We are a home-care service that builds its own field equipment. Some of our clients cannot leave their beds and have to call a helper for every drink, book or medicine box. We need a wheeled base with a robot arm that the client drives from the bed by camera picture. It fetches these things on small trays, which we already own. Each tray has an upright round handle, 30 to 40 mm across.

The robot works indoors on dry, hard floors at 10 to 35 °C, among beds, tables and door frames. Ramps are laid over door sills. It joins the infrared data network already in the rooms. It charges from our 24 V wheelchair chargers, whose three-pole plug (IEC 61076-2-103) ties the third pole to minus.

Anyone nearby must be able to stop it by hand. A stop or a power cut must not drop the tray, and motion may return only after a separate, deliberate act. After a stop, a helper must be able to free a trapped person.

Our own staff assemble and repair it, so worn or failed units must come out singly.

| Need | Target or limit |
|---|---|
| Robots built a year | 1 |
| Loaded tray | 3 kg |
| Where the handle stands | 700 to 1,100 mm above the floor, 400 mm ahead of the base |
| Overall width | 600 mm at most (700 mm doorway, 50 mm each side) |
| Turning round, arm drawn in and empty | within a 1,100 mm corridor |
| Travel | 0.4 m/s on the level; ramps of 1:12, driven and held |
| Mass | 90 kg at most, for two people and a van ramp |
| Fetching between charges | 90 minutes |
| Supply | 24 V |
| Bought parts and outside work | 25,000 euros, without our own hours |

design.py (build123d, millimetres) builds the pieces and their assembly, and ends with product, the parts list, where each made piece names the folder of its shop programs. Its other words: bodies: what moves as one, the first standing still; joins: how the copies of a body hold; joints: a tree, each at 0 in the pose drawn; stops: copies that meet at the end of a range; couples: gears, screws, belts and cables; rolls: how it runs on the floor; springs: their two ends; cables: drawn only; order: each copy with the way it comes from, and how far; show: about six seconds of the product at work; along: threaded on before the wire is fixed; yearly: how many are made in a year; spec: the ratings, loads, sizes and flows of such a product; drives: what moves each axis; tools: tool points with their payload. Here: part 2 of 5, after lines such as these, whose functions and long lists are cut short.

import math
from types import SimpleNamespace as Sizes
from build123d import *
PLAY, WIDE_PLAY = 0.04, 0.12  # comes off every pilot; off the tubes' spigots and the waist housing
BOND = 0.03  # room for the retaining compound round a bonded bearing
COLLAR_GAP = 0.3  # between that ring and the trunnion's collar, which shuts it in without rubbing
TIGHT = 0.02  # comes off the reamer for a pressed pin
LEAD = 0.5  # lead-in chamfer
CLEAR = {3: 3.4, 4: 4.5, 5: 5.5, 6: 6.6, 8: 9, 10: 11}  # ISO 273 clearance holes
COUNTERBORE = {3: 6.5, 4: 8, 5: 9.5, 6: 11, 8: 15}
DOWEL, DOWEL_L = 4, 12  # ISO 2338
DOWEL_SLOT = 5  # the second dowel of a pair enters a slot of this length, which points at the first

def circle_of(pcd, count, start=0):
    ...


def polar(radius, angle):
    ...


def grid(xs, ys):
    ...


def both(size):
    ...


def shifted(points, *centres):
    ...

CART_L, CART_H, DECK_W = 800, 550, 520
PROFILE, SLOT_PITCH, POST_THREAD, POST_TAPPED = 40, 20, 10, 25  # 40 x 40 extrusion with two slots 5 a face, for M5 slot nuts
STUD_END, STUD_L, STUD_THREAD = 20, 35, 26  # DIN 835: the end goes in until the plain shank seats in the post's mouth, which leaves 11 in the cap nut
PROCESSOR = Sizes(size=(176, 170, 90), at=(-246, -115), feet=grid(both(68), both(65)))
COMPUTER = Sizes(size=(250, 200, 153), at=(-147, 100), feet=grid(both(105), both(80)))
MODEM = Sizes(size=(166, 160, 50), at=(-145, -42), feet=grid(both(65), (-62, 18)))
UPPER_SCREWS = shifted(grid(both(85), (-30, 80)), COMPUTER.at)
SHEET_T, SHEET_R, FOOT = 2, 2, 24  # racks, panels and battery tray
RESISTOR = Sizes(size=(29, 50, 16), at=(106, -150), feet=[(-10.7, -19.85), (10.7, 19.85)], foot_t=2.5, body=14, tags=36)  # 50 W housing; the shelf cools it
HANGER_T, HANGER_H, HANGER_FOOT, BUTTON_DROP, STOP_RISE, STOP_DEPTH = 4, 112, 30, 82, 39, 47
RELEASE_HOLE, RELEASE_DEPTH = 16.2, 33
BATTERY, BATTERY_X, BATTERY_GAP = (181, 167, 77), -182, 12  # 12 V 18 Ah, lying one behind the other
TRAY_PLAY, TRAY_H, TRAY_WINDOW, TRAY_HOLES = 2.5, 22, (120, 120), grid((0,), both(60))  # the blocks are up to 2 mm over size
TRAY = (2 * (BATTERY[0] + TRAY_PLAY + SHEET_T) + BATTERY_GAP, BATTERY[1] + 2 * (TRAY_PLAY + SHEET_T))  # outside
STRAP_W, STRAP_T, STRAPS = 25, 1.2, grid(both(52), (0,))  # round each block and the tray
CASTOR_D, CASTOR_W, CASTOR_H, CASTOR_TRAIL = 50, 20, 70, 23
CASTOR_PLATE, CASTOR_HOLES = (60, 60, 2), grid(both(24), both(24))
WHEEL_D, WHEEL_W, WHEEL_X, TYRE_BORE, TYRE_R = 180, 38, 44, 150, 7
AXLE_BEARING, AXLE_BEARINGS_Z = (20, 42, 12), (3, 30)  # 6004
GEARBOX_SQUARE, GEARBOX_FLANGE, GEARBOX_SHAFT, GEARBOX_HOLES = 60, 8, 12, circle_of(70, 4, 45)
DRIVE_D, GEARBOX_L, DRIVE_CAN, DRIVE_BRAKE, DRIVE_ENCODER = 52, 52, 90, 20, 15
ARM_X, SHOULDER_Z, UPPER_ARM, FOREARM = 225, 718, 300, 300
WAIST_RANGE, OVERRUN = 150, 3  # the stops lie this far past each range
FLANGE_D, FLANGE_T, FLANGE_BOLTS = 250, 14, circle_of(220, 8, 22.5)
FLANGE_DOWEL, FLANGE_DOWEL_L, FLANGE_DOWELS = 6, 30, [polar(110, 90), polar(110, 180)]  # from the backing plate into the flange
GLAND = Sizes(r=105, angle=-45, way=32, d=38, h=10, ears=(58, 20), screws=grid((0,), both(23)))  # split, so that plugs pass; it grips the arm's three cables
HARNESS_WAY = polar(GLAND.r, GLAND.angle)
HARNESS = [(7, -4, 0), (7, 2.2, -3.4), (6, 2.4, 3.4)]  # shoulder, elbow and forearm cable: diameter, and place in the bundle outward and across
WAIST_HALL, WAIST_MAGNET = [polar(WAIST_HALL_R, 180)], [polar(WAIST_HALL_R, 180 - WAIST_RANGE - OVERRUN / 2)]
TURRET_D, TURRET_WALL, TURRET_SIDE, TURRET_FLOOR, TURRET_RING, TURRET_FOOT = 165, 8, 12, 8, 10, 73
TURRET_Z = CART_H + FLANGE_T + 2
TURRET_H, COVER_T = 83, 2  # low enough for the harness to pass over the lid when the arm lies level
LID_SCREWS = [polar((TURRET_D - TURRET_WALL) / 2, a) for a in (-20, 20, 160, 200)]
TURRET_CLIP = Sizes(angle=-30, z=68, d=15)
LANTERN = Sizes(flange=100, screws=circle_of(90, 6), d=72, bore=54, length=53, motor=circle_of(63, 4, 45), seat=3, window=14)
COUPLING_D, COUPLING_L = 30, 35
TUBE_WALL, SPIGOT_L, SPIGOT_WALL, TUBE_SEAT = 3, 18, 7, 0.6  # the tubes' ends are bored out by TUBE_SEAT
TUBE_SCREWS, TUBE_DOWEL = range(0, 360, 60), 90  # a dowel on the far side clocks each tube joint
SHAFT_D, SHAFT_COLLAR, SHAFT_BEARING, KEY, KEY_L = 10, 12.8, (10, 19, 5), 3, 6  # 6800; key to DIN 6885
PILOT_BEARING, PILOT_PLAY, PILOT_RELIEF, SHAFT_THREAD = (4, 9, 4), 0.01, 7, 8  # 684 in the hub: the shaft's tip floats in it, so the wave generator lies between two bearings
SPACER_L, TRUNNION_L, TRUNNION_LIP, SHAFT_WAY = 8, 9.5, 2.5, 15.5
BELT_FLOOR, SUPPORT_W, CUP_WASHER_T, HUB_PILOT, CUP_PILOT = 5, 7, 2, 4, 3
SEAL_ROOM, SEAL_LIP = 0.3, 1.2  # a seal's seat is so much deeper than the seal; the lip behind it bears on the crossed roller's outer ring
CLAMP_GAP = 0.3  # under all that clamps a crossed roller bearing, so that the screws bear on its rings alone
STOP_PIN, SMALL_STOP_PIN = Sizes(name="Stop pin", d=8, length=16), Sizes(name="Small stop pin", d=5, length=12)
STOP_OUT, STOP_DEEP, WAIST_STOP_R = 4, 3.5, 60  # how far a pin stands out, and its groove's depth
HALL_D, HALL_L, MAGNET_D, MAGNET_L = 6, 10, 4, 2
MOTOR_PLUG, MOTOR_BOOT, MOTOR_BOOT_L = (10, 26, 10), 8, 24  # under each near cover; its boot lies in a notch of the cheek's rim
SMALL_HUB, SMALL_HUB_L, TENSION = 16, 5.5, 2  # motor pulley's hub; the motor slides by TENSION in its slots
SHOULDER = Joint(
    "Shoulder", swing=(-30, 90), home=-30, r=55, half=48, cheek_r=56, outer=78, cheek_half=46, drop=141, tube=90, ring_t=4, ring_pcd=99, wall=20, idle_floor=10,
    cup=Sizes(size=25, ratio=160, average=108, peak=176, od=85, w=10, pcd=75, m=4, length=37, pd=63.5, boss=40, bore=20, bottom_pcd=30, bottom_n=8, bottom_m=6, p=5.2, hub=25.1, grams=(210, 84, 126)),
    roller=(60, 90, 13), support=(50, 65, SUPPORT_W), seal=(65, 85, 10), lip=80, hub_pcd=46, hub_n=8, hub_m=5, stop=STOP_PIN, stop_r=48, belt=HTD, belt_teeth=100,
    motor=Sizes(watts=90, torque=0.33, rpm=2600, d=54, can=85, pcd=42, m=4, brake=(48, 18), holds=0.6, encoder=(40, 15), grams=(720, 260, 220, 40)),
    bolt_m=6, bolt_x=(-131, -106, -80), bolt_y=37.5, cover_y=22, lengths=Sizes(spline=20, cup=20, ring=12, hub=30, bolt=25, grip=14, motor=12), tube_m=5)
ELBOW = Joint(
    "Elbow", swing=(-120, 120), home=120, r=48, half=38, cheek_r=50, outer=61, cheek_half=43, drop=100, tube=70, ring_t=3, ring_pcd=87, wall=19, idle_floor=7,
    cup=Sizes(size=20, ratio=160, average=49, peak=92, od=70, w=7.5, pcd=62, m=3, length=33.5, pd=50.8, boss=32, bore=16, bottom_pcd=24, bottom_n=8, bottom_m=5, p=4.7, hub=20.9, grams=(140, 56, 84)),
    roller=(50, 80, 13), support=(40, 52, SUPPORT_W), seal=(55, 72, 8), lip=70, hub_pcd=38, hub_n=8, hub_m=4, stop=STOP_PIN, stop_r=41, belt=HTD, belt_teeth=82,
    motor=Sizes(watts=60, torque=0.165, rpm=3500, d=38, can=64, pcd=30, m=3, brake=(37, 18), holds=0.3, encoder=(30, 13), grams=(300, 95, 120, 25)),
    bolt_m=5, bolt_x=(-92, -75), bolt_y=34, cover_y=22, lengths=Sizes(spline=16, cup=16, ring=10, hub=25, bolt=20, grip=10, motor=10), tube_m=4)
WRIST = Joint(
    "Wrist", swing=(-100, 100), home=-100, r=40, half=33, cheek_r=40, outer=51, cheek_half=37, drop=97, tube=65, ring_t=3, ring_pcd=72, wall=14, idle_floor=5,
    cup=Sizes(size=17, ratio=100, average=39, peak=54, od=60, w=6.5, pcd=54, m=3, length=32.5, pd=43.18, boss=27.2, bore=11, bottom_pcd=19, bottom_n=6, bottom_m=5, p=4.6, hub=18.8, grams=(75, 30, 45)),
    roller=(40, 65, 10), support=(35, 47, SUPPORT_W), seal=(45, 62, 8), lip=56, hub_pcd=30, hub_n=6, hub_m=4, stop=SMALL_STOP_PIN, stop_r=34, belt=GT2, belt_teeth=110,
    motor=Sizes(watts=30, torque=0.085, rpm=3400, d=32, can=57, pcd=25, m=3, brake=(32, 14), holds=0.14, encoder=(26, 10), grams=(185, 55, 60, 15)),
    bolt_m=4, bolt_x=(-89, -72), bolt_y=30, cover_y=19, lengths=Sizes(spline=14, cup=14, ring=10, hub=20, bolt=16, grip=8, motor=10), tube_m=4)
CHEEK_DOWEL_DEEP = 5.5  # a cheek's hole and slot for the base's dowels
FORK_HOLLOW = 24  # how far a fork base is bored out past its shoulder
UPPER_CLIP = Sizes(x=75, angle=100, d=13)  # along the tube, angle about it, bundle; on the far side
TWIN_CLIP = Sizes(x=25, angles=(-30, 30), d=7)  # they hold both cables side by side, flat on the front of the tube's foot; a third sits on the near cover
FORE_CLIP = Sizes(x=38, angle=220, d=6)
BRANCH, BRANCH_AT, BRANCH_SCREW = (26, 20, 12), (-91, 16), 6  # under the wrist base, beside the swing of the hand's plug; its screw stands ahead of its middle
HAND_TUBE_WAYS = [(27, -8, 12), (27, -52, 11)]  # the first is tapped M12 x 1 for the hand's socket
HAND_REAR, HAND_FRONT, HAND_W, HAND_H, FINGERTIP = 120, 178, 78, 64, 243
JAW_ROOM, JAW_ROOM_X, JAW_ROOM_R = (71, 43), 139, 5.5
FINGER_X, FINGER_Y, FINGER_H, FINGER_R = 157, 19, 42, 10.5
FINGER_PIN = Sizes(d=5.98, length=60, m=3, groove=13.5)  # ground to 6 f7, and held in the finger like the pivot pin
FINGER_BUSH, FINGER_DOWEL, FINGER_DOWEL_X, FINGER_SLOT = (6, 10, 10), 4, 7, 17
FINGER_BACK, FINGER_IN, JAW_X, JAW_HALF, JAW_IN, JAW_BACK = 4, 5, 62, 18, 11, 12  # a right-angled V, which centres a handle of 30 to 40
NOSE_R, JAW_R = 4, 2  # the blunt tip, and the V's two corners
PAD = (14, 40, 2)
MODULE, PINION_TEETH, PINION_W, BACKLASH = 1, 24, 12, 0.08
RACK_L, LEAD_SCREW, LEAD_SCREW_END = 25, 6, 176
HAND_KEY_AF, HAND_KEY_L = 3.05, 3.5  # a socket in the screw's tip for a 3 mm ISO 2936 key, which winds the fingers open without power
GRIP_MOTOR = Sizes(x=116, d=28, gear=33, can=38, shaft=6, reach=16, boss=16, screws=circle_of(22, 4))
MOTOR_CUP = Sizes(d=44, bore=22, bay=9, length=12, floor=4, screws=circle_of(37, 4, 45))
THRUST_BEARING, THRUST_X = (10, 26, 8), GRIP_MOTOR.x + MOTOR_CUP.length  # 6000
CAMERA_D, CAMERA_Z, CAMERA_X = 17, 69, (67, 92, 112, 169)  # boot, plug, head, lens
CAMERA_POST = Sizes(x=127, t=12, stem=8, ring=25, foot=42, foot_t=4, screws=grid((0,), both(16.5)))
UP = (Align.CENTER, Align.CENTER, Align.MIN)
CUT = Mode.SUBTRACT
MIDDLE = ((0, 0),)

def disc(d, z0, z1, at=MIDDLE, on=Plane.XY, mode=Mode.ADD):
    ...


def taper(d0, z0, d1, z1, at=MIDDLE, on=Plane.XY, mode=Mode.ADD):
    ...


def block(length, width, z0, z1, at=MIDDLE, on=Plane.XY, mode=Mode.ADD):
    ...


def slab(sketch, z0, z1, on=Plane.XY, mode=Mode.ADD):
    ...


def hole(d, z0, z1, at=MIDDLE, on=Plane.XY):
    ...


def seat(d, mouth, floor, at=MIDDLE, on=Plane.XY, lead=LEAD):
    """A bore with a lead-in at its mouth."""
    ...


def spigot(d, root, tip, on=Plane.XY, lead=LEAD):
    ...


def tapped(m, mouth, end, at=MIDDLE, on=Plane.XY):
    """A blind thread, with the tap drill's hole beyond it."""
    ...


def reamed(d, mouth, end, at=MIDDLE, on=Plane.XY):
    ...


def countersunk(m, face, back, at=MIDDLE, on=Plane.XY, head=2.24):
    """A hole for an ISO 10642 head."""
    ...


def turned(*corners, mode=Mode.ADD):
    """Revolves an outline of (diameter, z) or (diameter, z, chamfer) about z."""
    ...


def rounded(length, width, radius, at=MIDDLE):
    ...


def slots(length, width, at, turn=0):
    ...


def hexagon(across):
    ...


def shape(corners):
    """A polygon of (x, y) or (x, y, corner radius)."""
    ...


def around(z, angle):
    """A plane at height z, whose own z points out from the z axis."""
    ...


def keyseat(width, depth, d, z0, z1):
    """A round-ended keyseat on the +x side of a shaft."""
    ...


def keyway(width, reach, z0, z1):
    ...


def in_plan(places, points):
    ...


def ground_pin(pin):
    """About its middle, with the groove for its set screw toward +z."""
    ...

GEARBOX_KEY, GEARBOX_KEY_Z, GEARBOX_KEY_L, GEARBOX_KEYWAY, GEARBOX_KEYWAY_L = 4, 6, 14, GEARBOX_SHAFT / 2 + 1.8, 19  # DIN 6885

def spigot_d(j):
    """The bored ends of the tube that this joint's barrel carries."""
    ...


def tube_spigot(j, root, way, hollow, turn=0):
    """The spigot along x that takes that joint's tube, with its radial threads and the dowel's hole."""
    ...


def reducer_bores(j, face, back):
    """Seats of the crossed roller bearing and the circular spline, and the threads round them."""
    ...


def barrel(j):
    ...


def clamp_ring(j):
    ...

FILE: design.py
def hub(j):
    cup, shoulder = j.cup, j.roller_z + j.roller[2]
    with BuildPart() as part:
        turned((0, j.hub_z), (j.roller[0], j.hub_z, LEAD), (j.roller[0], shoulder), (j.collar, shoulder), (j.collar, shoulder + 3.5, LEAD), (cup.boss, shoulder + 3.5),
               (cup.boss, j.cup_z), (cup.bore - PLAY, j.cup_z), (cup.bore - PLAY, j.cup_z + CUP_PILOT, 0.3), (0, j.cup_z + CUP_PILOT))
        seat(PILOT_BEARING[1] + BOND, j.cup_z + CUP_PILOT, j.pilot_z, lead=0.3)
        hole(PILOT_RELIEF, j.pilot_z, j.pilot_z - 2)
        tapped(j.hub_m, j.hub_z, j.lengths.hub - j.inner - j.idle_floor + 2.5, j.hub_screws)
        tapped(cup.bottom_m, j.cup_z, j.cup_z - j.lengths.cup + j.cup_floor + CUP_WASHER_T - 1.5, j.cup_screws)
        reamed(DOWEL - TIGHT, j.hub_z, j.hub_z + DOWEL_L - 4, j.hub_dowel)
    return part.part


def cup_washer(j):
    with BuildPart() as washer:
        disc(j.cup.boss, 0, CUP_WASHER_T)
        hole(j.cup.bore, 0, CUP_WASHER_T)
        hole(CLEAR[j.cup.bottom_m], 0, CUP_WASHER_T, j.cup_screws)
    return washer.part


def trunnion(j):
    tip, d, bore = j.inner - TRUNNION_L, j.support[0] - BOND, SHAFT_BEARING[1]
    with BuildPart() as part:
        turned((SHAFT_WAY, tip), (d, tip, LEAD), (d, j.half - 1), (j.support[0] + 3, j.half - 1), (j.support[0] + 3, j.half - 1 + COLLAR_GAP),
               (j.support[1] - 2, j.half - 1 + COLLAR_GAP), (j.support[1] - 2, j.inner, 0.3), (bore, j.inner, LEAD), (bore, tip + TRUNNION_LIP), (SHAFT_WAY, tip + TRUNNION_LIP))
        hole(3, j.inner, tip, j.trunnion_screws)
    return part.part


def key_places(j):
    """Where the keys for the wave generator and the pulley begin."""
    return j.spline_z + 2, j.shaft_end - KEY_L - 0.8


def input_shaft(j):
    """From its tip: the pilot bearing's journal, the thread for the wave generator's nut, and the keyed seats on both sides of the collar."""
    tip, pilot, start = j.pilot_z - 0.5, PILOT_BEARING[0] - PILOT_PLAY, j.spline_z + 0.3
    with BuildPart() as shaft:
        turned((0, tip), (pilot, tip, LEAD), (pilot, j.thread_z), (SHAFT_THREAD, j.thread_z, 0.8), (SHAFT_THREAD, start), (SHAFT_D - 0.02, start, 0.3), (SHAFT_D - 0.02, j.wave_z),
               (SHAFT_COLLAR, j.wave_z), (SHAFT_COLLAR, j.journal_z), (SHAFT_D, j.journal_z), (SHAFT_D, j.shaft_end, 0.3), (0, j.shaft_end))
        for z in key_places(j):
            keyseat(KEY, 1.8, SHAFT_D, z, z + KEY_L)
        tapped(4, j.shaft_end, j.shaft_end - 8)
    return shaft.part


def make_shaft_spacer():
    with BuildPart() as spacer:
        turned((SHAFT_D + 0.2, 0), (SHAFT_COLLAR, 0), (SHAFT_COLLAR, SPACER_L), (SHAFT_D + 0.2, SPACER_L))
    return spacer.part


def cheek_outline(j):
    with BuildSketch() as outline:
        Circle(j.cheek_r)
        Rectangle(j.drop - 0.5, 2 * j.cheek_half, align=(Align.MAX, Align.CENTER))
        fillet([v for v in outline.vertices() if -j.cheek_r < v.X < 0 and abs(v.Y) > 1], 20)
        fillet(outline.vertices().group_by(Axis.X)[0], 3)
    return outline.sketch


def cheek(j, side, floor):
    """The plate with its pocket on the outside, the cover's threads, and the bolts and dowels to the base."""
    inner, outer = side * j.inner, side * j.outer
    with BuildSketch() as pocket:
        Circle(j.pocket_r)
        SlotCenterPoint((j.motor_x / 2, 0), (j.motor_x, 0), j.motor_way + 1)
        fillet([v for v in pocket.vertices() if -j.pocket_r < v.X < 0 and abs(v.Y) > 1], 10)
    slab(cheek_outline(j), inner, outer)
    slab(pocket.sketch, inner + side * floor, outer, mode=CUT)
    hole(CLEAR[j.bolt_m], inner, outer, j.bolts)
    hole(COUNTERBORE[j.bolt_m], inner + side * j.lengths.grip, outer, j.bolts)
    reamed(DOWEL, inner, inner + side * CHEEK_DOWEL_DEEP, j.dowels[side][:1])
    slab(slots(DOWEL_SLOT, DOWEL + TIGHT, j.dowels[side][1:], 90), inner, inner + side * CHEEK_DOWEL_DEEP, mode=CUT)
    tapped(3, outer, outer - side * 7.5, j.cover_screws)


def pulley_flange(belt, teeth):
    return round(teeth * belt.pitch / math.pi - 2 * belt.land + belt.rim)


def stop_groove(pin, radius, low, high):
    with BuildSketch() as groove:
        SlotArc(CenterArc((0, 0), radius, low - OVERRUN, high - low + 2 * OVERRUN), pin.d + 1)
    return groove.sketch


def drive_cheek(j):
    floor, way = j.inner + BELT_FLOOR, pulley_flange(j.belt, j.belt.small) + 1
    with BuildPart() as part:
        cheek(j, 1, BELT_FLOOR)
        spigot(SHAFT_BEARING[1] - PLAY, j.inner, j.half - 1, lead=0.3)
        hole(SHAFT_WAY, j.half - 1, floor)
        countersunk(3, floor, j.inner, j.trunnion_screws)
        slab(slots(way + 1, way, [(j.motor_x, 0)]), j.inner, floor, mode=CUT)
        slab(slots(CLEAR[j.motor.m] + TENSION, CLEAR[j.motor.m], j.motor_screws), j.inner, floor, mode=CUT)
        slab(stop_groove(j.stop, j.stop_r, *j.swing), j.inner, j.inner + STOP_DEEP, mode=CUT)
    return part.part


def hub_boss(j, root, tip, floor):
    """The boss that clamps the crossed roller's inner ring and pilots on the hub; the seal's lip runs on it."""
    way = math.copysign(1, root - tip)
    spigot(j.seal[0], root, tip)
    seat(j.roller[0] + PLAY, tip, tip + (HUB_PILOT + CLAMP_GAP) * way)
    hole(CLEAR[j.hub_m], tip, floor, j.hub_screws)
    reamed(DOWEL, tip, tip + (HUB_PILOT + 4.5) * way, j.hub_dowel)


def idle_cheek(j):
    floor = -j.inner - j.idle_floor
    with BuildPart() as part:
        cheek(j, -1, j.idle_floor)
        hub_boss(j, -j.inner, j.roller_z, floor)
        hole(j.motor_way, -j.inner, floor, [(j.motor_x, 0)])
        hole(HALL_D + 0.1, -j.inner, floor, j.hall)
        block(MOTOR_BOOT, j.cheek_r, floor, -j.outer, [(j.plug[0], j.cheek_r / 2)], mode=CUT)
    return part.part


def cover(j):
    with BuildPart() as part:
        slab(cheek_outline(j), 0, COVER_T)
        hole(CLEAR[3], 0, COVER_T, j.cover_screws)
    return part.part


def fork_base(j, below, threads=()):
    """Holds both cheeks and the motor between them; its roof leaves room for the next link's swing."""
    slope, room, ridge = math.radians(180 - ELBOW.swing[1] - OVERRUN), j.tube / 2 + 3, j.r + 1.5
    eaves = round((room + j.cheek_half * math.cos(slope)) / math.sin(slope))
    flat = max(round((ridge * math.sin(slope) - room) / math.cos(slope)), 2)
    half = [(-j.drop, j.cheek_half), (-eaves, j.cheek_half), (-ridge, flat)]
    with BuildPart() as base:
        slab(shape([(x, -y) for x, y in half] + half[::-1]), *both(j.inner))
        tube_spigot(below, -j.drop, -1, FORK_HOLLOW)
        hole(j.motor_way, *both(j.inner), [(j.motor_x, 0)])
        for side in both(1):
            tapped(j.bolt_m, side * j.inner, side * (j.inner - j.lengths.bolt + j.lengths.grip - 1.5), j.bolts)
            reamed(DOWEL - TIGHT, side * j.inner, side * (j.inner - 7), j.dowels[side])
        for at in threads:
            tapped(4, -j.cheek_half, 7 - j.cheek_half, [at], Plane.XZ)
    return base.part


def tube(j, length, ways):
    """Along z, from the barrel's neck."""
    bore, seat_d, deep = j.tube - 2 * TUBE_WALL, spigot_d(j), SPIGOT_L + 1
    with BuildPart() as part:
        turned((j.tube, 0, LEAD), (j.tube, length, LEAD), (seat_d, length, LEAD), (seat_d, length - deep), (bore, length - deep), (bore, deep), (seat_d, deep), (seat_d, 0, LEAD))
        joint = [(angle, CLEAR[j.tube_m]) for angle in TUBE_SCREWS] + [(TUBE_DOWEL, DOWEL + TIGHT)]
        for z, angle, d in [(z, *radial) for z in (SPIGOT_L / 2, length - SPIGOT_L / 2) for radial in joint] + ways:
            hole(d, 0, j.tube, on=around(z, angle))
    return part.part


UPPER_TUBE_L = UPPER_ARM - SHOULDER.neck - ELBOW.drop
FORE_TUBE_L = FOREARM - ELBOW.neck - WRIST.drop
HAND_TUBE_L = HAND_REAR - WRIST.neck


def make_shoulder_barrel():
    return barrel(SHOULDER)


def make_shoulder_clamp_ring():
    return clamp_ring(SHOULDER)


def make_shoulder_hub():
    return hub(SHOULDER)


def make_shoulder_cup_washer():
    return cup_washer(SHOULDER)


def make_shoulder_trunnion():
    return trunnion(SHOULDER)


def make_shoulder_input_shaft():
    return input_shaft(SHOULDER)


def make_shoulder_drive_cheek():
    return drive_cheek(SHOULDER)


def make_shoulder_idle_cheek():
    return idle_cheek(SHOULDER)


def make_shoulder_cover():
    return cover(SHOULDER)


def make_elbow_barrel():
    return barrel(ELBOW)


def make_elbow_clamp_ring():
    return clamp_ring(ELBOW)


def make_elbow_hub():
    return hub(ELBOW)


def make_elbow_cup_washer():
    return cup_washer(ELBOW)


def make_elbow_trunnion():
    return trunnion(ELBOW)


def make_elbow_input_shaft():
    return input_shaft(ELBOW)


def make_elbow_drive_cheek():
    return drive_cheek(ELBOW)


def make_elbow_idle_cheek():
    return idle_cheek(ELBOW)


def make_elbow_cover():
    return cover(ELBOW)


def make_wrist_barrel():
    return barrel(WRIST)


def make_wrist_clamp_ring():
    return clamp_ring(WRIST)


def make_wrist_hub():
    return hub(WRIST)


def make_wrist_cup_washer():
    return cup_washer(WRIST)


def make_wrist_trunnion():
    return trunnion(WRIST)


def make_wrist_input_shaft():
    return input_shaft(WRIST)


def make_wrist_drive_cheek():
    return drive_cheek(WRIST)


def make_wrist_idle_cheek():
    return idle_cheek(WRIST)


def make_wrist_cover():
    return cover(WRIST)


def make_elbow_base():
    return fork_base(ELBOW, SHOULDER)


def make_wrist_base():
    return fork_base(WRIST, ELBOW, [BRANCH_AT])


def make_upper_tube():
    return tube(SHOULDER, UPPER_TUBE_L, [(UPPER_CLIP.x, UPPER_CLIP.angle, 5)] + [(TWIN_CLIP.x, angle, 4) for angle in TWIN_CLIP.angles])


def make_forearm_tube():
    return tube(ELBOW, FORE_TUBE_L, [(FORE_CLIP.x, FORE_CLIP.angle, 4)])


def make_hand_tube():
    return tube(WRIST, HAND_TUBE_L, HAND_TUBE_WAYS)


# the waist has the shoulder's reducer, with z pointing down
FLANGE_SEAT = FLANGE_T - SHOULDER.half - SHOULDER.roller_z  # the flange is its clamp ring
WAIST_Z = CART_H + FLANGE_SEAT + SHOULDER.roller_z
GLAND_PLACE = Pos(*HARNESS_WAY, FLANGE_T) * Rot(0, 0, GLAND.angle)
SHOULDER_IN_TURRET = Plane((0, 0, SHOULDER_Z - TURRET_Z), x_dir=(0, 0, 1), z_dir=(0, 1, 0))


def make_base_flange():
    j = SHOULDER
    with BuildPart() as flange:
        turned((2 * j.r, 0, LEAD), (FLANGE_D, 0, LEAD), (FLANGE_D, FLANGE_T, 1), (j.seal[1], FLANGE_T, LEAD), (j.seal[1], FLANGE_SEAT + SEAL_LIP), (j.lip, FLANGE_SEAT + SEAL_LIP),
               (j.lip, FLANGE_SEAT), (2 * j.r, FLANGE_SEAT))
        hole(CLEAR[8], 0, FLANGE_T, FLANGE_BOLTS)
        hole(COUNTERBORE[8], FLANGE_T - 9, FLANGE_T, FLANGE_BOLTS)
        countersunk(j.cup.m, FLANGE_T, FLANGE_SEAT, j.ring_screws)
        seat(GLAND.way, FLANGE_T, 0, [HARNESS_WAY])
        tapped(4, FLANGE_T, FLANGE_T - 8, in_plan([GLAND_PLACE], GLAND.screws))
        reamed(FLANGE_DOWEL, 0, 9, FLANGE_DOWELS)
        hole(HALL_D + 0.1, 0, FLANGE_T, WAIST_HALL)
        slab(stop_groove(STOP_PIN, WAIST_STOP_R, *both(WAIST_RANGE)), FLANGE_T - STOP_DEEP, FLANGE_T, mode=CUT)
    return flange.part


def make_waist_housing():
    j, face, back = SHOULDER, SHOULDER.roller_z + CLAMP_GAP, SHOULDER.inner + LANTERN.seat
    with BuildPart() as housing:
        turned((0, face), (2 * j.r - WIDE_PLAY, face, LEAD), (2 * j.r - WIDE_PLAY, back, LEAD), (0, back))
        seat(LANTERN.flange, back, j.inner)
        reducer_bores(j, face, j.inner)
        hole(j.support[1], j.inner, j.half - 1)  # for the trunnion's collar
        tapped(4, j.inner, j.inner - 10, LANTERN.screws)
    return housing.part


LANTERN_END = SHOULDER.inner + LANTERN.length
LANTERN_WINDOWS = (SHOULDER.pulley_z + 8, SHOULDER.pulley_z + COUPLING_L - 6)


def make_lantern():
    j, floor, pilot = SHOULDER, SHOULDER.inner + BELT_FLOOR, SHAFT_BEARING[1] - PLAY
    with BuildPart() as lantern:
        turned((SHAFT_WAY, j.half - 1), (pilot, j.half - 1, 0.3), (pilot, j.inner), (LANTERN.flange - PLAY, j.inner, LEAD), (LANTERN.flange - PLAY, j.inner + 8, LEAD),
               (LANTERN.d, j.inner + 8), (LANTERN.d, LANTERN_END, LEAD), (LANTERN.bore, LANTERN_END, LEAD), (LANTERN.bore, floor), (SHAFT_WAY, floor))
        countersunk(3, floor, j.inner, j.trunnion_screws)
        hole(CLEAR[4], j.inner, j.inner + 8, LANTERN.screws)
        tapped(4, LANTERN_END, LANTERN_END - 12, LANTERN.motor)
        for z in LANTERN_WINDOWS:  # for the key that tightens the coupling
            hole(LANTERN.window, 0, LANTERN.d, on=around(z + 1.5, 90))
    return lantern.part


def turret_outline(d, half, radius=0):
    with BuildSketch() as outline:
        Circle(d / 2)
        Rectangle(d, 2 * half, mode=Mode.INTERSECT)
        if radius:
            fillet([v for v in outline.vertices() if abs(v.Y) > 1], radius)
    return outline.sketch


def make_turret():
    j, notch = SHOULDER, SHOULDER_Z - TURRET_Z + SHOULDER.motor_x - SHOULDER.motor_way / 2
    with BuildPart() as turret:
        slab(turret_outline(TURRET_D, TURRET_FOOT), 0, TURRET_RING)
        slab(turret_outline(TURRET_D, j.inner), 0, TURRET_H)
        slab(turret_outline(TURRET_D - 2 * TURRET_WALL, j.inner - TURRET_SIDE, 12), TURRET_FLOOR, TURRET_H, mode=CUT)
        block(j.motor_way, TURRET_D, round(notch), TURRET_H, mode=CUT)
        hub_boss(j, 0, CART_H + FLANGE_SEAT - TURRET_Z, TURRET_FLOOR)
        tapped(3, TURRET_H, TURRET_H - 7.5, LID_SCREWS)
        hole(MAGNET_D + 0.1, 0, MAGNET_L, WAIST_MAGNET)
        hole(STOP_PIN.d - TIGHT, 0, TURRET_FLOOR, [(WAIST_STOP_R, 0)])
        tapped(5, TURRET_D / 2, TURRET_D / 2 - 7.5, on=around(TURRET_CLIP.z, TURRET_CLIP.angle))
        for side in both(1):
            hole(j.bolt_m, side * j.inner, side * (j.inner - TURRET_SIDE), j.bolts, SHOULDER_IN_TURRET)
            reamed(DOWEL - TIGHT, side * j.inner, side * (j.inner - 7), j.dowels[side], SHOULDER_IN_TURRET)
    return turret.part


def make_turret_lid():
    with BuildPart() as lid:
        slab(turret_outline(TURRET_D, SHOULDER.inner - 0.4, 2), 0, COVER_T)
        hole(CLEAR[3], 0, COVER_T, LID_SCREWS)
    return lid.part


# ---------------------------------------------------------------- hand
FINGER_PIVOTS = grid((FINGER_X,), both(FINGER_Y))
PINION_R = MODULE * PINION_TEETH / 2
RACK_HALF, RACK_TALL = FINGER_Y - PINION_R, JAW_ROOM[1] - 0.2  # pitch lines; it slides between the room's floor and ceiling


def make_hand_body():
    top = HAND_H / 2
    with BuildPart() as body:
        slab(rounded(HAND_W, HAND_H, 5), HAND_REAR, HAND_FRONT, Plane.YZ)
        slab(rounded(*JAW_ROOM, JAW_ROOM_R), JAW_ROOM_X, HAND_FRONT, Plane.YZ, CUT)
        tube_spigot(WRIST, HAND_REAR, -1, 0, -90)
        hole(MOTOR_CUP.d, HAND_REAR - 1, THRUST_X, on=Plane.YZ)
        seat(THRUST_BEARING[1], THRUST_X, THRUST_X + THRUST_BEARING[2], on=Plane.YZ)
        hole(THRUST_BEARING[1] - 5, THRUST_X, JAW_ROOM_X, on=Plane.YZ)
        hole(CLEAR[3], THRUST_X, JAW_ROOM_X, MOTOR_CUP.screws, Plane.YZ)
        hole(COUNTERBORE[3], JAW_ROOM_X - 5, JAW_ROOM_X, MOTOR_CUP.screws, Plane.YZ)
        hole(FINGER_BUSH[1], -top, top, FINGER_PIVOTS)
        for side in both(1):  # for the key to each finger pin's set screw
            hole(CLEAR[FINGER_PIN.m], -side * JAW_ROOM[0] / 2, -side * HAND_W / 2, [(FINGER_X, side * FINGER_PIN.groove)], Plane.XZ)
        tapped(3, top, top - 7.5, shifted(CAMERA_POST.screws, (CAMERA_POST.x, 0)))
    return body.part


SET_SCREW_Z = (MOTOR_CUP.floor + MOTOR_CUP.length) / 2 + 0.3


def make_motor_cup():
    c = MOTOR_CUP
    with BuildPart() as cup:
        turned((GRIP_MOTOR.boss + PLAY, 0, 0.3), (c.d - PLAY, 0, LEAD), (c.d - PLAY, c.length, LEAD), (GRIP_MOTOR.boss + PLAY, c.length))
        hole(c.bore, c.floor, c.length)  # its rim clamps the thrust bearing's outer ring
        hole(c.bay, c.floor, c.length, GRIP_MOTOR.screws)
        countersunk(3, c.floor, 0, GRIP_MOTOR.screws)
        hole(3, 0, c.length, c.screws)
        hole(3.5, 0, c.d, on=around(SET_SCREW_Z, 0))  # for the key to the lead screw's set screw
    return cup.part


LEAD_NUT_Z = MOTOR_CUP.length + THRUST_BEARING[2]  # an ISO 4035 nut clamps the bearing's inner ring against the collar and takes the thrust of opening
LEAD_JOURNAL_END, NUT_THREAD_Z, NUT_THREAD_END = LEAD_NUT_Z - 1.5, LEAD_NUT_Z - 0.3, LEAD_NUT_Z + 5
LEAD_THREAD_Z, LEAD_TIP_Z = NUT_THREAD_END + 1.5, LEAD_SCREW_END - GRIP_MOTOR.x


def make_lead_screw():
    """Along z from the motor's face."""
    start, collar, d, end = MOTOR_CUP.floor + 0.5, MOTOR_CUP.length, THRUST_BEARING[0] - BOND, LEAD_TIP_Z
    with BuildPart() as screw:
        turned((0, start), (14, start, 0.3), (14, collar), (d, collar), (d, LEAD_JOURNAL_END, LEAD), (SHAFT_THREAD, LEAD_JOURNAL_END),
               (SHAFT_THREAD, NUT_THREAD_END, 0.8), (LEAD_SCREW, NUT_THREAD_END), (LEAD_SCREW, end, 0.7), (0, end))
        reamed(GRIP_MOTOR.shaft, start, GRIP_MOTOR.reach + 0.5)
        hole(3, 0, 8, on=around(SET_SCREW_Z, 0))
        hole(HAND_KEY_AF + 0.05, end, end - HAND_KEY_L - 1.5)
        slab(hexagon(HAND_KEY_AF), end - HAND_KEY_L, end, mode=CUT)
    return screw.part


def make_rack():
    pitch, lean = math.pi * MODULE, math.tan(math.radians(20))
    tip, root, gap = RACK_HALF + MODULE, RACK_HALF - 1.25 * MODULE, (pitch / 2 + BACKLASH) / 2
    with BuildPart() as rack:
        block(RACK_L, 2 * tip, *both(RACK_TALL / 2))
        for side in both(1):
            for k in range(-4, 5):
                flank = [(gap + (y - RACK_HALF) * lean, side * y) for y in (root, tip + 1)]
                slab(shape([(k * pitch + x, y) for x, y in flank] + [(k * pitch - x, y) for x, y in flank[::-1]]), *both(RACK_TALL), mode=CUT)
        hole(LEAD_SCREW, *both(RACK_L), on=Plane.YZ)
    return rack.part


def make_pinion():
    base, tip, root = PINION_R * math.cos(math.radians(20)), PINION_R + MODULE, PINION_R - 1.25 * MODULE

    def involute(r):
        a = math.acos(min(base / r, 1))
        return math.tan(a) - a

    def half_tooth(r):
        return math.degrees((math.pi * MODULE / 2 - BACKLASH) / (2 * PINION_R) + involute(PINION_R) - involute(r))

    radii, step = [base + (tip - base) * k / 4 for k in range(5)], 360 / PINION_TEETH
    foot = half_tooth(base) + 0.7
    with BuildPart() as pinion:
        with BuildSketch():
            with BuildLine():
                for a in (k * step for k in range(PINION_TEETH)):
                    for side in both(1):
                        Line(polar(root, a + side * foot), polar(base, a + side * half_tooth(base)))
                        Spline(*[polar(r, a + side * half_tooth(r)) for r in radii])
                    CenterArc((0, 0), tip, a - half_tooth(tip), 2 * half_tooth(tip))
                    CenterArc((0, 0), root, a + foot, step - 2 * foot)
            make_face()
        extrude(amount=PINION_W / 2, both=True)
        hole(FINGER_BUSH[0], *both(PINION_W))
        hole(FINGER_DOWEL - TIGHT, *both(PINION_W), [(FINGER_DOWEL_X, 0)])
    return pinion.part


def make_finger():
    """About its pivot; it grips toward -y, in a V for the trays' upright handle."""
    tip = FINGERTIP - FINGER_X
    blade = [(0, -FINGER_IN), (JAW_X - JAW_HALF - 12, -FINGER_IN, 8), (JAW_X - JAW_HALF, -JAW_IN, JAW_R), (JAW_X, JAW_HALF - JAW_IN, 6), (JAW_X + JAW_HALF, -JAW_IN, JAW_R),
             (tip, -JAW_IN, NOSE_R), (tip, JAW_BACK, 5), (JAW_X - 4, JAW_BACK, 20), (JAW_X - 34, FINGER_BACK, 20), (0, FINGER_BACK)]
    with BuildSketch() as outline:
        add(shape(blade))
        Circle(FINGER_R)
        fillet([v for v in outline.vertices() if 0 < v.X < FINGER_R], 6)
    with BuildPart() as finger:
        slab(outline.sketch, *both(FINGER_H / 2))
        block(2 * FINGER_SLOT, FINGER_H, *both(PINION_W / 2 + 0.05), mode=CUT)
        hole(FINGER_BUSH[0], *both(FINGER_H))
        hole(FINGER_PIN.m, 0, -FINGER_R, [(0, FINGER_PIN.groove)], Plane.XZ)
        hole(FINGER_DOWEL - TIGHT, *both(FINGER_H), [(FINGER_DOWEL_X, 0)])
    return finger.part


def make_finger_pin():
    return ground_pin(FINGER_PIN)


def make_finger_pad():
    with BuildPart() as pad:
        slab(rounded(*PAD[:2], 1), 0, PAD[2])
    return pad.part


def make_camera_post():
    """Its outline lies across the hand: x sideways, y up from the hand's top."""
    p, eye = CAMERA_POST, CAMERA_Z - HAND_H / 2
    with BuildSketch() as outline:
        Rectangle(p.foot, p.foot_t, align=(Align.CENTER, Align.MIN))
        Rectangle(p.stem, eye, align=(Align.CENTER, Align.MIN))
        with Locations((0, eye)):
            Circle(p.ring / 2)
        fillet([v for v in outline.vertices() if abs(abs(v.X) - p.stem / 2) < 0.01], 3.5)
    with BuildPart() as post:
        slab(outline.sketch, *both(p.t / 2))
        seat(CAMERA_D + 0.1, p.t / 2, -p.t / 2, [(0, eye)])
        hole(CLEAR[3], 0, -p.foot_t, [(y, x) for x, y in p.screws], Plane.XZ)
        hole(3, -eye, -eye - p.ring, on=Plane.XZ)
    return post.part


# ================================================================ bought pieces
SOCKET = {3: 2.5, 4: 3, 5: 4, 6: 5, 8: 6, 10: 8}
SMALL_SOCKET = {3: 2, 4: 2.5, 5: 3, 6: 4, 8: 5, 10: 6}
CAP_HEAD = {3: 5.5, 4: 7, 5: 8.5, 6: 10, 8: 13}
BUTTON_HEAD = {3: 5.7, 4: 7.6, 5: 9.5, 6: 10.5, 8: 14, 10: 17.5}
WASHER = {5: (5.3, 10, 1), 6: (6.4, 12, 1.6), 10: (10.5, 20, 2)}
LARGE_WASHER = {4: (4.3, 12, 1), 8: (8.4, 24, 2), 10: (10.5, 30, 2.5)}


def make_cap_screw(m, length):
    with BuildPart() as screw:
        turned((0, -length), (m, -length, 0.12 * m), (m, 0), (CAP_HEAD[m], 0), (CAP_HEAD[m], m, 0.1 * m), (0, m))
        slab(hexagon(SOCKET[m]), 0.45 * m, m, mode=CUT)
    return screw.part

def make_button_screw(m, length):
    d, k = BUTTON_HEAD[m], 0.55 * m
    with BuildPart() as screw:
        turned((0, -length), (m, -length, 0.12 * m), (m, 0), (d, 0), (d, 0.15 * k), (0.88 * d, 0.45 * k), (0.7 * d, 0.78 * k), (0.48 * d, k), (0, k))
        slab(hexagon(SMALL_SOCKET[m]), 0.3 * k, k, mode=CUT)
    return screw.part


def make_flat_screw(m, length):
    with BuildPart() as screw:
        turned((0, -length), (m, -length, 0.1 * m), (m, -0.62 * m), (2.24 * m, 0), (0, 0))
        slab(hexagon(SMALL_SOCKET[m]), -0.44 * m, 0, mode=CUT)
    return screw.part


def make_set_screw(m, length):
    with BuildPart() as screw:
        turned((0, -length), (m, -length, 0.12 * m), (m, 0), (0, 0))
        slab(hexagon(m / 2), -0.52 * m, 0, mode=CUT)
    return screw.part


def make_wood_screw(m, length):
    with BuildPart() as screw:
        turned((0, -length), (0.3, -length), (m, 1.2 * m - length), (m, -m / 2), (2 * m, 0), (0, 0))
        block(m, 0.8, -1.8, 0, mode=CUT)
        block(0.8, m, -1.8, 0, mode=CUT)
    return screw.part


def make_pin(d, length):
    with BuildPart() as pin:
        turned((0, 0), (d, 0, 0.1 * d), (d, length, 0.1 * d), (0, length))
    return pin.part


def make_stud():
    """The plain shank begins at z = 0."""
    with BuildPart() as stud:
        turned((0, -STUD_END), (POST_THREAD, -STUD_END, 1), (POST_THREAD, STUD_L, 1), (0, STUD_L))
    return stud.part


def make_ring(bore, d, length):
    """Washers, standoffs and buffers."""
    with BuildPart() as ring:
        disc(d, 0, length)
        hole(bore, 0, length)
    return ring.part


def make_bush(bore, d, length):
    """Sintered, as pressed in: its bore has closed to H7."""
    with BuildPart() as bush:
        turned((bore, 0, 0.3), (d, 0, 0.4), (d, length, 0.4), (bore, length, 0.3))
    return bush.part


def make_disc(d, length):
    with BuildPart() as part:
        disc(d, 0, length)
    return part.part


def make_lock_nut():
    with BuildPart() as nut:
        slab(hexagon(10), 0, 5.2)
        taper(9.4, 5.2, 8, 7)
        hole(6, 0, 7)
    return nut.part


def make_thin_nut(m, across_flats, height):
    with BuildPart() as nut:
        slab(hexagon(across_flats), 0, height)
        hole(m, 0, height)
    return nut.part


def make_cap_nut():
    with BuildPart() as nut:
        slab(hexagon(16), 0, 8)
        disc(15.2, 8, 12.4)
        with Locations((0, 0, 12.4)):
            Sphere(7.6, arc_size1=0, align=UP)
        hole(POST_THREAD, 0, 12)
    return nut.part


def make_slot_nut():
    half = [(2.4, 0.8), (2.4, 0), (4, 0), (4, -2.4), (2.7, -3.7)]
    with BuildPart() as nut:
        slab(shape(half + [(-y, z) for y, z in half[::-1]]), -4, 7.5, Plane.YZ)
        with Locations((5.9, 0, -3.5)):
            Sphere(1)
        hole(5, -4, 1)
    return nut.part


def make_key(width, length):
    """DIN 6885 A, along x, lying on z = 0."""
    with BuildPart() as key:
        slab(slots(length, width, [(length / 2, 0)]), 0, width)
    return key.part


def make_grommet(bore, d):
    with BuildPart() as grommet:
        turned((bore, -5.6), (1.15 * d, -5.6, LEAD), (1.15 * d, -4.2), (d, -4.2), (d, 0), (d + 4, 0), (d + 4, 1.6, LEAD), (bore, 1.6))
    return grommet.part


def make_inner_ring(bore, outside, width):
    d = bore + 0.32 * (outside - bore)
    with BuildPart() as ring:
        turned((bore, 0), (d, 0), (d, width), (bore, width))
    return ring.part


def make_outer_ring(bore, outside, width):
    d = bore + 0.32 * (outside - bore) + 0.5
    with BuildPart() as ring:
        turned((d, 0), (outside, 0, 0.3), (outside, width, 0.3), (d, width))
    return ring.part


def make_roller_ring(j, outer):
    """One ring of the crossed roller bearing; the row of rollers is a ridge on the inner one."""
    bore, outside, width = j.roller
    pitch, half, middle = (bore + outside) / 2 - 0.5, 0.266 * width, width / 2
    with BuildPart() as ring:
        if outer:
            turned((pitch + 0.5, 0), (outside, 0, LEAD), (outside, width, LEAD), (pitch + 0.5, width), (pitch + 0.5, middle + half), (pitch + 0.5 + 2 * half, middle), (pitch + 0.5, middle - half))
        else:
            turned((bore, 0, LEAD), (pitch - 0.5, 0), (pitch - 0.5, middle - half), (pitch, middle - half), (pitch + 2 * half, middle), (pitch, middle + half),
                   (pitch - 0.5, middle + half), (pitch - 0.5, width), (bore, width, LEAD))
    return ring.part


def make_lip_seal(j):
    """Its air side lies on z = 0."""
    d, outside, width = j.seal
    case = [(0.93, 0), (1, 0.1), (1, 0.9), (0.93, 1), (0.76, 1), (0.72, 0.95), (0.72, 0.28)]
    lip = [(0.3, 0.28), (0.25, 0.42), (0.3, 0.56), (0.41, 0.66), (0.36, 0.88), (0.3, 0.95), (0.23, 0.95), (0, 0.72), (0.2, 0.28), (0.22, 0)]
    with BuildPart() as seal:
        turned(*[(d + u * (outside - d), v * width) for u, v in case], *[(d + 2 * u * width, v * width) for u, v in lip])
    return seal.part


def make_circular_spline(j):
    with BuildPart() as ring:
        turned((1.002 * j.cup.pd, j.spline_z), (j.cup.od, j.spline_z, LEAD), (j.cup.od, j.seat_z, LEAD), (1.002 * j.cup.pd, j.seat_z))
        hole(j.cup.m + 0.5, j.spline_z, j.seat_z, j.spline_screws)
    return ring.part


def make_flexspline(j):
    d, t, low, boss = 0.993 * j.cup.pd, 0.012 * j.cup.pd, j.cup_z, j.cup.boss
    with BuildPart() as cup:
        turned((j.cup.bore, low), (boss, low), (boss, low + t / 2), (d - 8 * t, low + t / 2), (d - t, low + 4 * t), (d - t, j.spline_z - t), (d, j.spline_z), (d, j.seat_z), (d - 3 * t, j.seat_z),
               (d - 3 * t, low + 4.5 * t), (d - 9 * t, low + 1.5 * t), (boss, low + 1.5 * t), (boss, low + j.cup_floor), (j.cup.bore, low + j.cup_floor))
        hole(CLEAR[j.cup.bottom_m], low, j.spline_z, j.cup_screws)
    return cup.part


def make_wave_generator(j):
    ball, track = 0.07 * j.cup.pd, 0.82 * j.cup.pd
    with BuildPart() as plug:
        disc(0.955 * j.cup.pd, j.spline_z, j.seat_z - 0.3)
        hole(track + 0.8 * ball, j.seat_z - j.cup.w / 2, j.seat_z)
        disc(track - 0.8 * ball, j.spline_z, j.seat_z - 0.3)
        with Locations(*[(x, y, j.seat_z - j.cup.w / 2) for x, y in circle_of(track, 23)]):
            Sphere(ball / 2)
        disc(j.cup.hub, j.spline_z, j.wave_z)
        hole(SHAFT_D, j.spline_z, j.wave_z)
        keyway(KEY, SHAFT_D / 2 + 1.4, j.spline_z, j.wave_z)
    return plug.part


def toothed_rim(belt, teeth):
    r, (mouth, bottom, deep) = teeth * belt.pitch / math.tau - belt.land, belt.groove
    with BuildSketch() as rim:
        Circle(r)
        with PolarLocations(r, teeth):
            Polygon((0.3, mouth / 2), (-deep, bottom / 2), (-deep, -bottom / 2), (0.3, -mouth / 2), align=None, mode=CUT)
    slab(rim.sketch, belt.flange, belt.flange + belt.face)
    for z in (0, belt.flange + belt.face):
        disc(pulley_flange(belt, teeth), z, z + belt.flange)


def make_large_pulley(belt):
    width = belt.face + 2 * belt.flange
    with BuildPart() as pulley:
        toothed_rim(belt, belt.large)
        hole(SHAFT_D + 0.02, 0, width)
        hole(16, width - belt.recess, width)
        keyway(KEY, SHAFT_D / 2 + 1.4, 0, width)
    return pulley.part


def make_small_pulley(belt):
    with BuildPart() as pulley:
        toothed_rim(belt, belt.small)
        disc(SMALL_HUB, -SMALL_HUB_L, 0)
        hole(belt.shaft, -SMALL_HUB_L, 20)
        hole(3, 0, SMALL_HUB, on=around(-SMALL_HUB_L / 2, 0))
    return pulley.part


def make_belt(j):
    belt, centres = j.belt, -j.motor_x
    large, small = [teeth * belt.pitch / math.tau for teeth in (belt.large, belt.small)]
    wrap = math.pi / 2 + math.asin((large - small) / centres)
    run = centres * math.sin(wrap)
    loop = 2 * (large * wrap + run + small * (math.pi - wrap))

    def point(s, out):
        """s along the pitch line from the large pulley's crown, and out from it."""
        side, s = math.copysign(1, s), abs(s)
        straight = min(max(s - large * wrap, 0), run)
        a = min(s / large, wrap) + max(s - large * wrap - run, 0) / small
        x, r = (j.motor_x, small) if a > wrap else (0, large)
        along = 0 if a > wrap else straight
        return x + (r + out) * math.cos(a) - along * math.sin(a), side * ((r + out) * math.sin(a) + along * math.cos(a))

    mouth, bottom, deep = belt.groove
    tooth = [(-0.42 * mouth, 0.02), (-0.4 * bottom, 0.1 - deep), (0.4 * bottom, 0.1 - deep), (0.42 * mouth, 0.02)]
    teeth = [point((k * loop / j.belt_teeth + u + loop / 2) % loop - loop / 2, out - belt.land) for k in range(j.belt_teeth) for u, out in tooth]
    a, b = point(large * wrap, belt.back), point(large * wrap + run, belt.back)
    with BuildPart() as part:
        with BuildSketch():
            with BuildLine():
                ThreePointArc((a[0], -a[1]), (large + belt.back, 0), a)
                Line(a, b)
                ThreePointArc(b, (j.motor_x - small - belt.back, 0), (b[0], -b[1]))
                Line((b[0], -b[1]), (a[0], -a[1]))
            make_face()
            Polygon(*teeth, align=None, mode=CUT)
        extrude(amount=belt.width / 2, both=True)
    return part.part


# Servo motors: the face lies on z = 0, the shaft points to +z; the brake and the encoder follow behind.
def motor_can(d, start, length, shaft):
    turned((shaft + 0.1, start), (d, start, 0.6), (d, start - length, 0.6), (shaft + 0.1, start - length), (shaft + 0.1, start - length + 6),
           (0.68 * d, start - length + 6), (0.68 * d, start - 10), (shaft + 0.1, start - 10))


def armature(d, start, length, shaft):
    disc(0.66 * d, start - 11, start - length + 16)
    disc(0.3 * d, start - length + 16, start - length + 7)


def make_motor(j):
    m = j.motor
    with BuildPart() as motor:
        motor_can(m.d, 0, m.can, j.belt.shaft)
        hole(m.m, 0, -8.5, circle_of(m.pcd, 4, 45))
    return motor.part


def make_rotor(j):
    m, shaft, tip = j.motor, j.belt.shaft, BELT_FLOOR + j.pulley_w
    with BuildPart() as rotor:
        disc(shaft, tip, -m.can - m.brake[1] - m.encoder[1] + 3)
        armature(m.d, 0, m.can, shaft)
        block(1, shaft, 0.5, tip, [(shaft / 2, 0)], mode=CUT)  # flat for the set screw
    return rotor.part


def make_brake(d, length, shaft):
    """Hangs from z = 0; the groove is the gap round its friction disc."""
    with BuildPart() as brake:
        turned((shaft + 0.1, 0), (d, 0), (d, -2), (0.8 * d, -2), (0.8 * d, -4.5), (d, -4.5), (d, -length, LEAD), (shaft + 0.1, -length))
    return brake.part


def make_wheel_brake():
    d = DRIVE_D - 4
    with BuildPart() as brake:
        add(make_brake(d, DRIVE_BRAKE, 6))
        disc(5, d / 2 - 2, d / 2 + 45, on=around(-DRIVE_BRAKE / 2, 90))
        disc(10, d / 2 + 25, d / 2 + 45, on=around(-DRIVE_BRAKE / 2, 90))
    return brake.part


def make_encoder(d, length, shaft):
    with BuildPart() as encoder:
        turned((shaft + 0.1, 0), (d, 0), (d, -length, 1.5), (0, -length), (0, 2 - length), (shaft + 0.1, 2 - length))
    return encoder.part


WAIST_FLANGE, WAIST_SHAFT = 6, 8


def make_waist_motor():
    with BuildPart() as motor:
        motor_can(SHOULDER.motor.d, -WAIST_FLANGE, SHOULDER.motor.can, WAIST_SHAFT)
        disc(LANTERN.d, 0, -WAIST_FLANGE - 0.6)
        spigot(LANTERN.bore - PLAY, 0, 2.5)
        hole(WAIST_SHAFT + 0.1, 3, -WAIST_FLANGE - 1)
        hole(CLEAR[4], 0, -WAIST_FLANGE - 1, LANTERN.motor)
    return motor.part


def make_waist_rotor():
    m = SHOULDER.motor
    with BuildPart() as rotor:
        disc(WAIST_SHAFT, 26, -WAIST_FLANGE - m.can - m.encoder[1] + 3)
        armature(m.d, -WAIST_FLANGE, m.can, WAIST_SHAFT)
    return rotor.part


def make_coupling():
    with BuildPart() as coupling:
        disc(COUPLING_D, 0, COUPLING_L)
        for z in (13.5, 17, 20.5):
            hole(COUPLING_D, z, z + 1)
            disc(COUPLING_D - 6, z, z + 1)
        hole(SHAFT_D, 0, 12)
        hole(WAIST_SHAFT, 12, COUPLING_L)
        keyway(KEY, SHAFT_D / 2 + 1.4, 0, 12)
    return coupling.part


def make_grip_motor():
    m = GRIP_MOTOR
    with BuildPart() as motor:
        turned((m.shaft + 0.1, 2), (m.boss, 2, 0.3), (m.boss, 0), (m.d, 0, 0.3), (m.d, -m.gear), (m.d - 0.6, -m.gear), (m.d - 0.6, -m.gear - m.can, 1), (0, -m.gear - m.can), (0, -8), (m.shaft + 0.1, -8))
        hole(3, 0, -5.5, m.screws)
    return motor.part


def make_grip_shaft():
    m = GRIP_MOTOR
    with BuildPart() as shaft:
        disc(m.shaft - 0.02, -7.9, m.reach)
        block(1, m.shaft, 4, m.reach, [(m.shaft / 2, 0)], mode=CUT)
    return shaft.part


def make_gearbox():
    with BuildPart() as gearbox:
        slab(rounded(GEARBOX_SQUARE, GEARBOX_SQUARE, 4), -GEARBOX_FLANGE, 0)
        disc(DRIVE_D, 0, -GEARBOX_L)
        spigot(AXLE_BEARING[1] - PLAY, 0, AXLE_BEARINGS_Z[0])
        hole(AXLE_BEARING[1] - 6, 1, AXLE_BEARINGS_Z[0])
        hole(GEARBOX_SHAFT + 0.1, -20, 1)
        hole(CLEAR[5], -GEARBOX_FLANGE, 0, GEARBOX_HOLES)
    return gearbox.part


def make_gearbox_shaft():
    with BuildPart() as shaft:
        turned((0, -19.9), (GEARBOX_SHAFT - 0.02, -19.9), (GEARBOX_SHAFT - 0.02, 22, LEAD), (0, 22))
        keyseat(GEARBOX_KEY, 2.5, GEARBOX_SHAFT, GEARBOX_KEY_Z, GEARBOX_KEY_Z + GEARBOX_KEY_L)
    return shaft.part


def make_wheel_motor():
    with BuildPart() as motor:
        turned((0, 0), (DRIVE_D, 0, 1), (DRIVE_D, -DRIVE_CAN, 1), (0, -DRIVE_CAN))
    return motor.part


def make_tyre():
    with BuildPart() as tyre:
        disc(WHEEL_D, 0, WHEEL_W)
        fillet(tyre.edges().filter_by(GeomType.CIRCLE), TYRE_R)
        hole(TYRE_BORE, 0, WHEEL_W)
    return tyre.part


CASTOR_AXLE = Plane((-CASTOR_TRAIL, 0, CASTOR_D / 2 - CASTOR_H), x_dir=(1, 0, 0), z_dir=(0, 1, 0))
CASTOR_HUB, CASTOR_RACE, CASTOR_CROWN, CASTOR_BOLT = 25, 40, -10, 6


def make_castor_plate():
    t = CASTOR_PLATE[2]
    with BuildPart() as plate:
        slab(rounded(*CASTOR_PLATE[:2], 5), -t, 0)
        hole(6.2, -t, 0, CASTOR_HOLES)
        taper(28.8, -t, 36.8, -5.6)  # upper ball race
        disc(8, -t, -12.2)  # king pin, riveted under the fork
        taper(11.6, -12.2, 7.2, -14)
    return plate.part


def make_castor_fork():
    t = CASTOR_PLATE[2]
    with BuildSketch() as side:
        with Locations((-CASTOR_TRAIL, CASTOR_AXLE.origin.Z)):
            Circle(7.8)
        Polygon((-CASTOR_RACE / 2, CASTOR_CROWN), (-CASTOR_TRAIL - 7.5, CASTOR_AXLE.origin.Z + 1.5), (-CASTOR_TRAIL + 5, CASTOR_AXLE.origin.Z - 5.5), (CASTOR_RACE / 2, CASTOR_CROWN - 8), (CASTOR_RACE / 2, CASTOR_CROWN), align=None)
    with BuildPart() as fork:
        slab(side.sketch, *both(CASTOR_HUB / 2 + t), Plane.XZ)
        block(200, CASTOR_HUB, -CASTOR_H, CASTOR_CROWN - t, mode=CUT)
        taper(CASTOR_RACE, CASTOR_CROWN, 36.8, -6)  # lower ball race
        hole(8.2, -20, 0)
        disc(CASTOR_BOLT, *both(CASTOR_HUB / 2 + t), on=CASTOR_AXLE)
        for way in both(1):
            slab(hexagon(9.6), way * (CASTOR_HUB / 2 + t), way * (CASTOR_HUB / 2 + t + 3.9), CASTOR_AXLE)
    return fork.part


def make_castor_wheel():
    with BuildPart() as wheel:
        disc(CASTOR_D, *both(CASTOR_W / 2), on=CASTOR_AXLE)
        fillet(wheel.edges().filter_by(GeomType.CIRCLE), 3.2)
        for way in both(1):
            hole(0.66 * CASTOR_D, way * 4, way * CASTOR_W, on=CASTOR_AXLE)
        disc(14.8, *both(CASTOR_HUB / 2 - 0.2), on=CASTOR_AXLE)
        hole(CASTOR_BOLT + 0.2, *both(CASTOR_HUB), on=CASTOR_AXLE)
    return wheel.part


BATTERY_POLES = grid(both(76), (58,))


def make_battery():
    """Lying, with its terminals toward -y."""
    length, width, height = BATTERY
    with BuildPart() as battery:
        block(length, width, 0, height)
        fillet(battery.edges(), 3)
        block(30, 26, width / 2 - 14, width / 2, [(x * 1.02, z + 8) for x, z in BATTERY_POLES], Plane.XZ, CUT)
        block(12, 3, width / 2 - 14, width / 2 - 2, [(x, z + 4) for x, z in BATTERY_POLES], Plane.XZ)
    return battery.part


def make_battery_strap():
    """A loop across x, with its cam buckle on top."""
    top = SHEET_T + BATTERY[2]
    half = [(TRAY[1] / 2, 0, SHEET_R + SHEET_T), (TRAY[1] / 2, TRAY_H), (BATTERY[1] / 2, top - 3), (BATTERY[1] / 2, top, 2.9)]
    inside = shape(half + [(-y, *more) for y, *more in half[::-1]])
    with BuildSketch() as loop:
        offset(inside, STRAP_T)
        add(inside, mode=CUT)
    with BuildPart() as strap:
        slab(loop.sketch, *both(STRAP_W / 2), Plane.YZ)
        slab(rounded(STRAP_W + 6, 40, 3), top, top + 10)
    return strap.part


def case(box, radius):
    """A bought box that stands on z = 0, with tapped M4 feet."""
    slab(rounded(*box.size[:2], radius), 0, box.size[2])
    hole(4, 0, 8, box.feet)


def make_image_processor():
    length, width, height = PROCESSOR.size
    with BuildPart() as unit:
        case(PROCESSOR, 2)
        slab(rounded(length + 3, width + 3, 3), height - 10, height + 1)  # lid
        disc(7, width / 2, width / 2 + 3.5, [(-45, height - 16), (45, height - 16)], Plane.XZ)
        disc(12, length / 2, length / 2 + 10, grid((-50, -25), (55,)), Plane.YZ)  # video sockets
        block(50, 12, length / 2, length / 2 + 5, [(35, 55)], Plane.YZ)  # data socket
    return unit.part


COMPUTER_CARDS = range(-75, 76, 30)


def make_computer():
    length, width, height = COMPUTER.size
    with BuildPart() as unit:
        case(COMPUTER, 3)
        hole(4, height, height - 8, shifted(UPPER_SCREWS, (-COMPUTER.at[0], -COMPUTER.at[1])))
        block(18, 115, length / 2 - 1.5, length / 2, grid(COMPUTER_CARDS, (height / 2,)), Plane.YZ, CUT)  # card brackets
        block(11, 50, length / 2 - 1.5, length / 2 + 3, grid(COMPUTER_CARDS, (height / 2 + 15,)), Plane.YZ)  # their sockets
        block(4, 80, -width / 2, -width / 2 + 3, grid(range(-90, 91, 12), (height / 2,)), Plane.XZ, CUT)  # air slots
    return unit.part


def make_modem():
    length, width, height = MODEM.size
    with BuildPart() as unit:
        case(MODEM, 14)
        fillet(unit.edges().group_by(Axis.Z)[-1], 10)
        block(90, 16, width / 2 - 2, width / 2, [(0, 24)], Plane.XZ, CUT)  # infrared window
        block(16, 13, length / 2 - 3, length / 2, [(40, 18)], Plane.YZ, CUT)  # network socket
    return unit.part


def make_switchgear(box):
    length, width, height = box.size
    with BuildPart() as unit:
        case(box, 2)
        block(length, 12, height - 8, height, grid((0,), both(width / 2 - 6)), mode=CUT)
        disc(7, height - 8, height - 5, grid(both(length / 4), both(width / 2 - 6)))
    return unit.part


def make_brake_resistor():
    """In a finned aluminium housing along y, with a tag at each end."""
    r, (width, length, height) = RESISTOR, RESISTOR.size
    with BuildPart() as resistor:
        block(r.body, length, 0, height)
        block(1.2, length, height - 1.5, height, grid((-4, 0, 4), (0,)), mode=CUT)
        slab(rounded(width / 2, 10, 1, [(math.copysign(width / 4, x), math.copysign(length / 2 - 5, y)) for x, y in r.feet]), 0, r.foot_t)
        hole(3.2, 0, r.foot_t, r.feet)
        disc(3, *both(r.tags), [(0, height / 2)], Plane.XZ)
    return resistor.part


def make_connector(size):
    length, width, height = size
    with BuildPart() as connector:
        case(Sizes(size=size, feet=MIDDLE), 2)
        block(1, width, height - 1, height, mode=CUT)
    return connector.part


def panel_bush():
    """The collar in front of the panel and the M22 x 1.5 bush behind it."""
    turned((0, -13), (22, -13), (22, 0), (29.5, 0), (29.5, 11, 1), (0, 11))


def make_stop_button_body():
    with BuildPart() as body:
        panel_bush()
        hole(18.3, 5, 11)
    return body.part


def make_stop_button_head():
    with BuildPart() as head:
        disc(40, 20, STOP_RISE)
        fillet(head.edges().group_by(Axis.Z)[-1], 9.5)
        disc(18, 10.2, 20)
    return head.part


def make_stop_button_contacts():
    """The coupling that clips on the body's end, and its two blocks."""
    with BuildPart() as contacts:
        slab(rounded(29.5, 29.5, 2), -19, -13)
        block(9.7, 38, -STOP_DEPTH, -19, grid(both(5), (0,)))
        hole(6.5, -STOP_DEPTH, 1 - STOP_DEPTH, grid(both(5), both(14)))  # sunk terminal screws
    return contacts.part


def make_release_button():
    with BuildPart() as body:
        turned((0, -26), (14, -26), (14, -15), (16, -15), (16, 0), (18, 0), (18, 2, 0.8), (12.2, 2), (12.2, -3.1), (0, -3.1))
        block(0.5, 2.8, -RELEASE_DEPTH, -26, grid((-4, 0, 4), (0,)))
    return body.part


def make_release_button_cap():
    with BuildPart() as cap:
        turned((0, -0.5), (12, -0.5), (12, 5, 0.3), (0, 5))
    return cap.part


def make_release_button_nut():
    """Where it sits behind a panel 2 thick."""
    with BuildPart() as nut:
        slab(hexagon(18), -5, -2)
        hole(16, -5, -2)
    return nut.part


def make_reset_button():
    with BuildPart() as button:
        panel_bush()
        hole(22.8, 1, 11)
        disc(21, -13, -40)
    return button.part


def make_reset_button_cap():
    with BuildPart() as cap:
        turned((0, 5.2), (22.5, 5.2), (22.5, 11, 0.8), (0, 11))
    return cap.part


def make_main_switch():
    with BuildPart() as switch:
        panel_bush()
        slab(rounded(8, 28, 3), 11, 26)
        disc(21, -13, -40)
    return switch.part


def make_charge_socket():
    """Female, to IEC 61076-2-103 (XLR), as on wheelchairs: plus, minus and inhibit lie sunk in the insulator."""
    with BuildPart() as socket:
        panel_bush()
        hole(19.3, -4, 11)
        disc(15.7, -4, 10)
        hole(2.5, -2, 10, [(-4, 0), (4, 0), (0, -3.6)])
        disc(19, -13, -25)
    return socket.part


def make_panel_nut():
    with BuildPart() as nut:
        disc(29, 0, 6)
        hole(2.9, 0, 6, circle_of(29, 12))
        hole(22, 0, 6)
    return nut.part


def make_hand_plug():
    """Socket and plug, on the tube's outside at z = 0."""
    with BuildPart() as plug:
        turned((0, -6), (12, -6), (12, 0), (14, 0), (14, 12), (20, 12, 2), (20, 32, 3), (10, 32), (8, 39), (0, 39))
    return plug.part


def make_branch_connector():
    """Stands on z = 0, about its screw."""
    with BuildPart() as connector:
        slab(rounded(*BRANCH[:2], 2, [(-BRANCH_SCREW, 0)]), 0, BRANCH[2])
        hole(CLEAR[4], 0, BRANCH[2])
        hole(COUNTERBORE[4], BRANCH[2] - 3, BRANCH[2])
    return connector.part


def make_motor_connector():
    """Stands on z = 0, with its boot toward -y."""
    width, length, height = MOTOR_PLUG
    with BuildPart() as connector:
        slab(rounded(width, length, 1), 0, height)
        block(width, 0.6, height - 0.6, height, mode=CUT)
        disc(MOTOR_BOOT - 0.2, length / 2, length / 2 + MOTOR_BOOT_L, [(0, height / 2)], Plane.XZ)
    return connector.part


def make_cable_gland():
    g = GLAND
    with BuildPart() as gland:
        turned((0, -8), (g.way - 0.2, -8, 1), (g.way - 0.2, 0), (g.d, 0), (g.d, g.h, 3), (0, g.h))
        slab(rounded(g.ears[1], g.ears[0], 9), 0, g.h / 2)
        hole(CLEAR[4], 0, g.h, g.screws)
        for d, *at in HARNESS:
            hole(d + 0.3, -8, g.h, [at])
    return gland.part
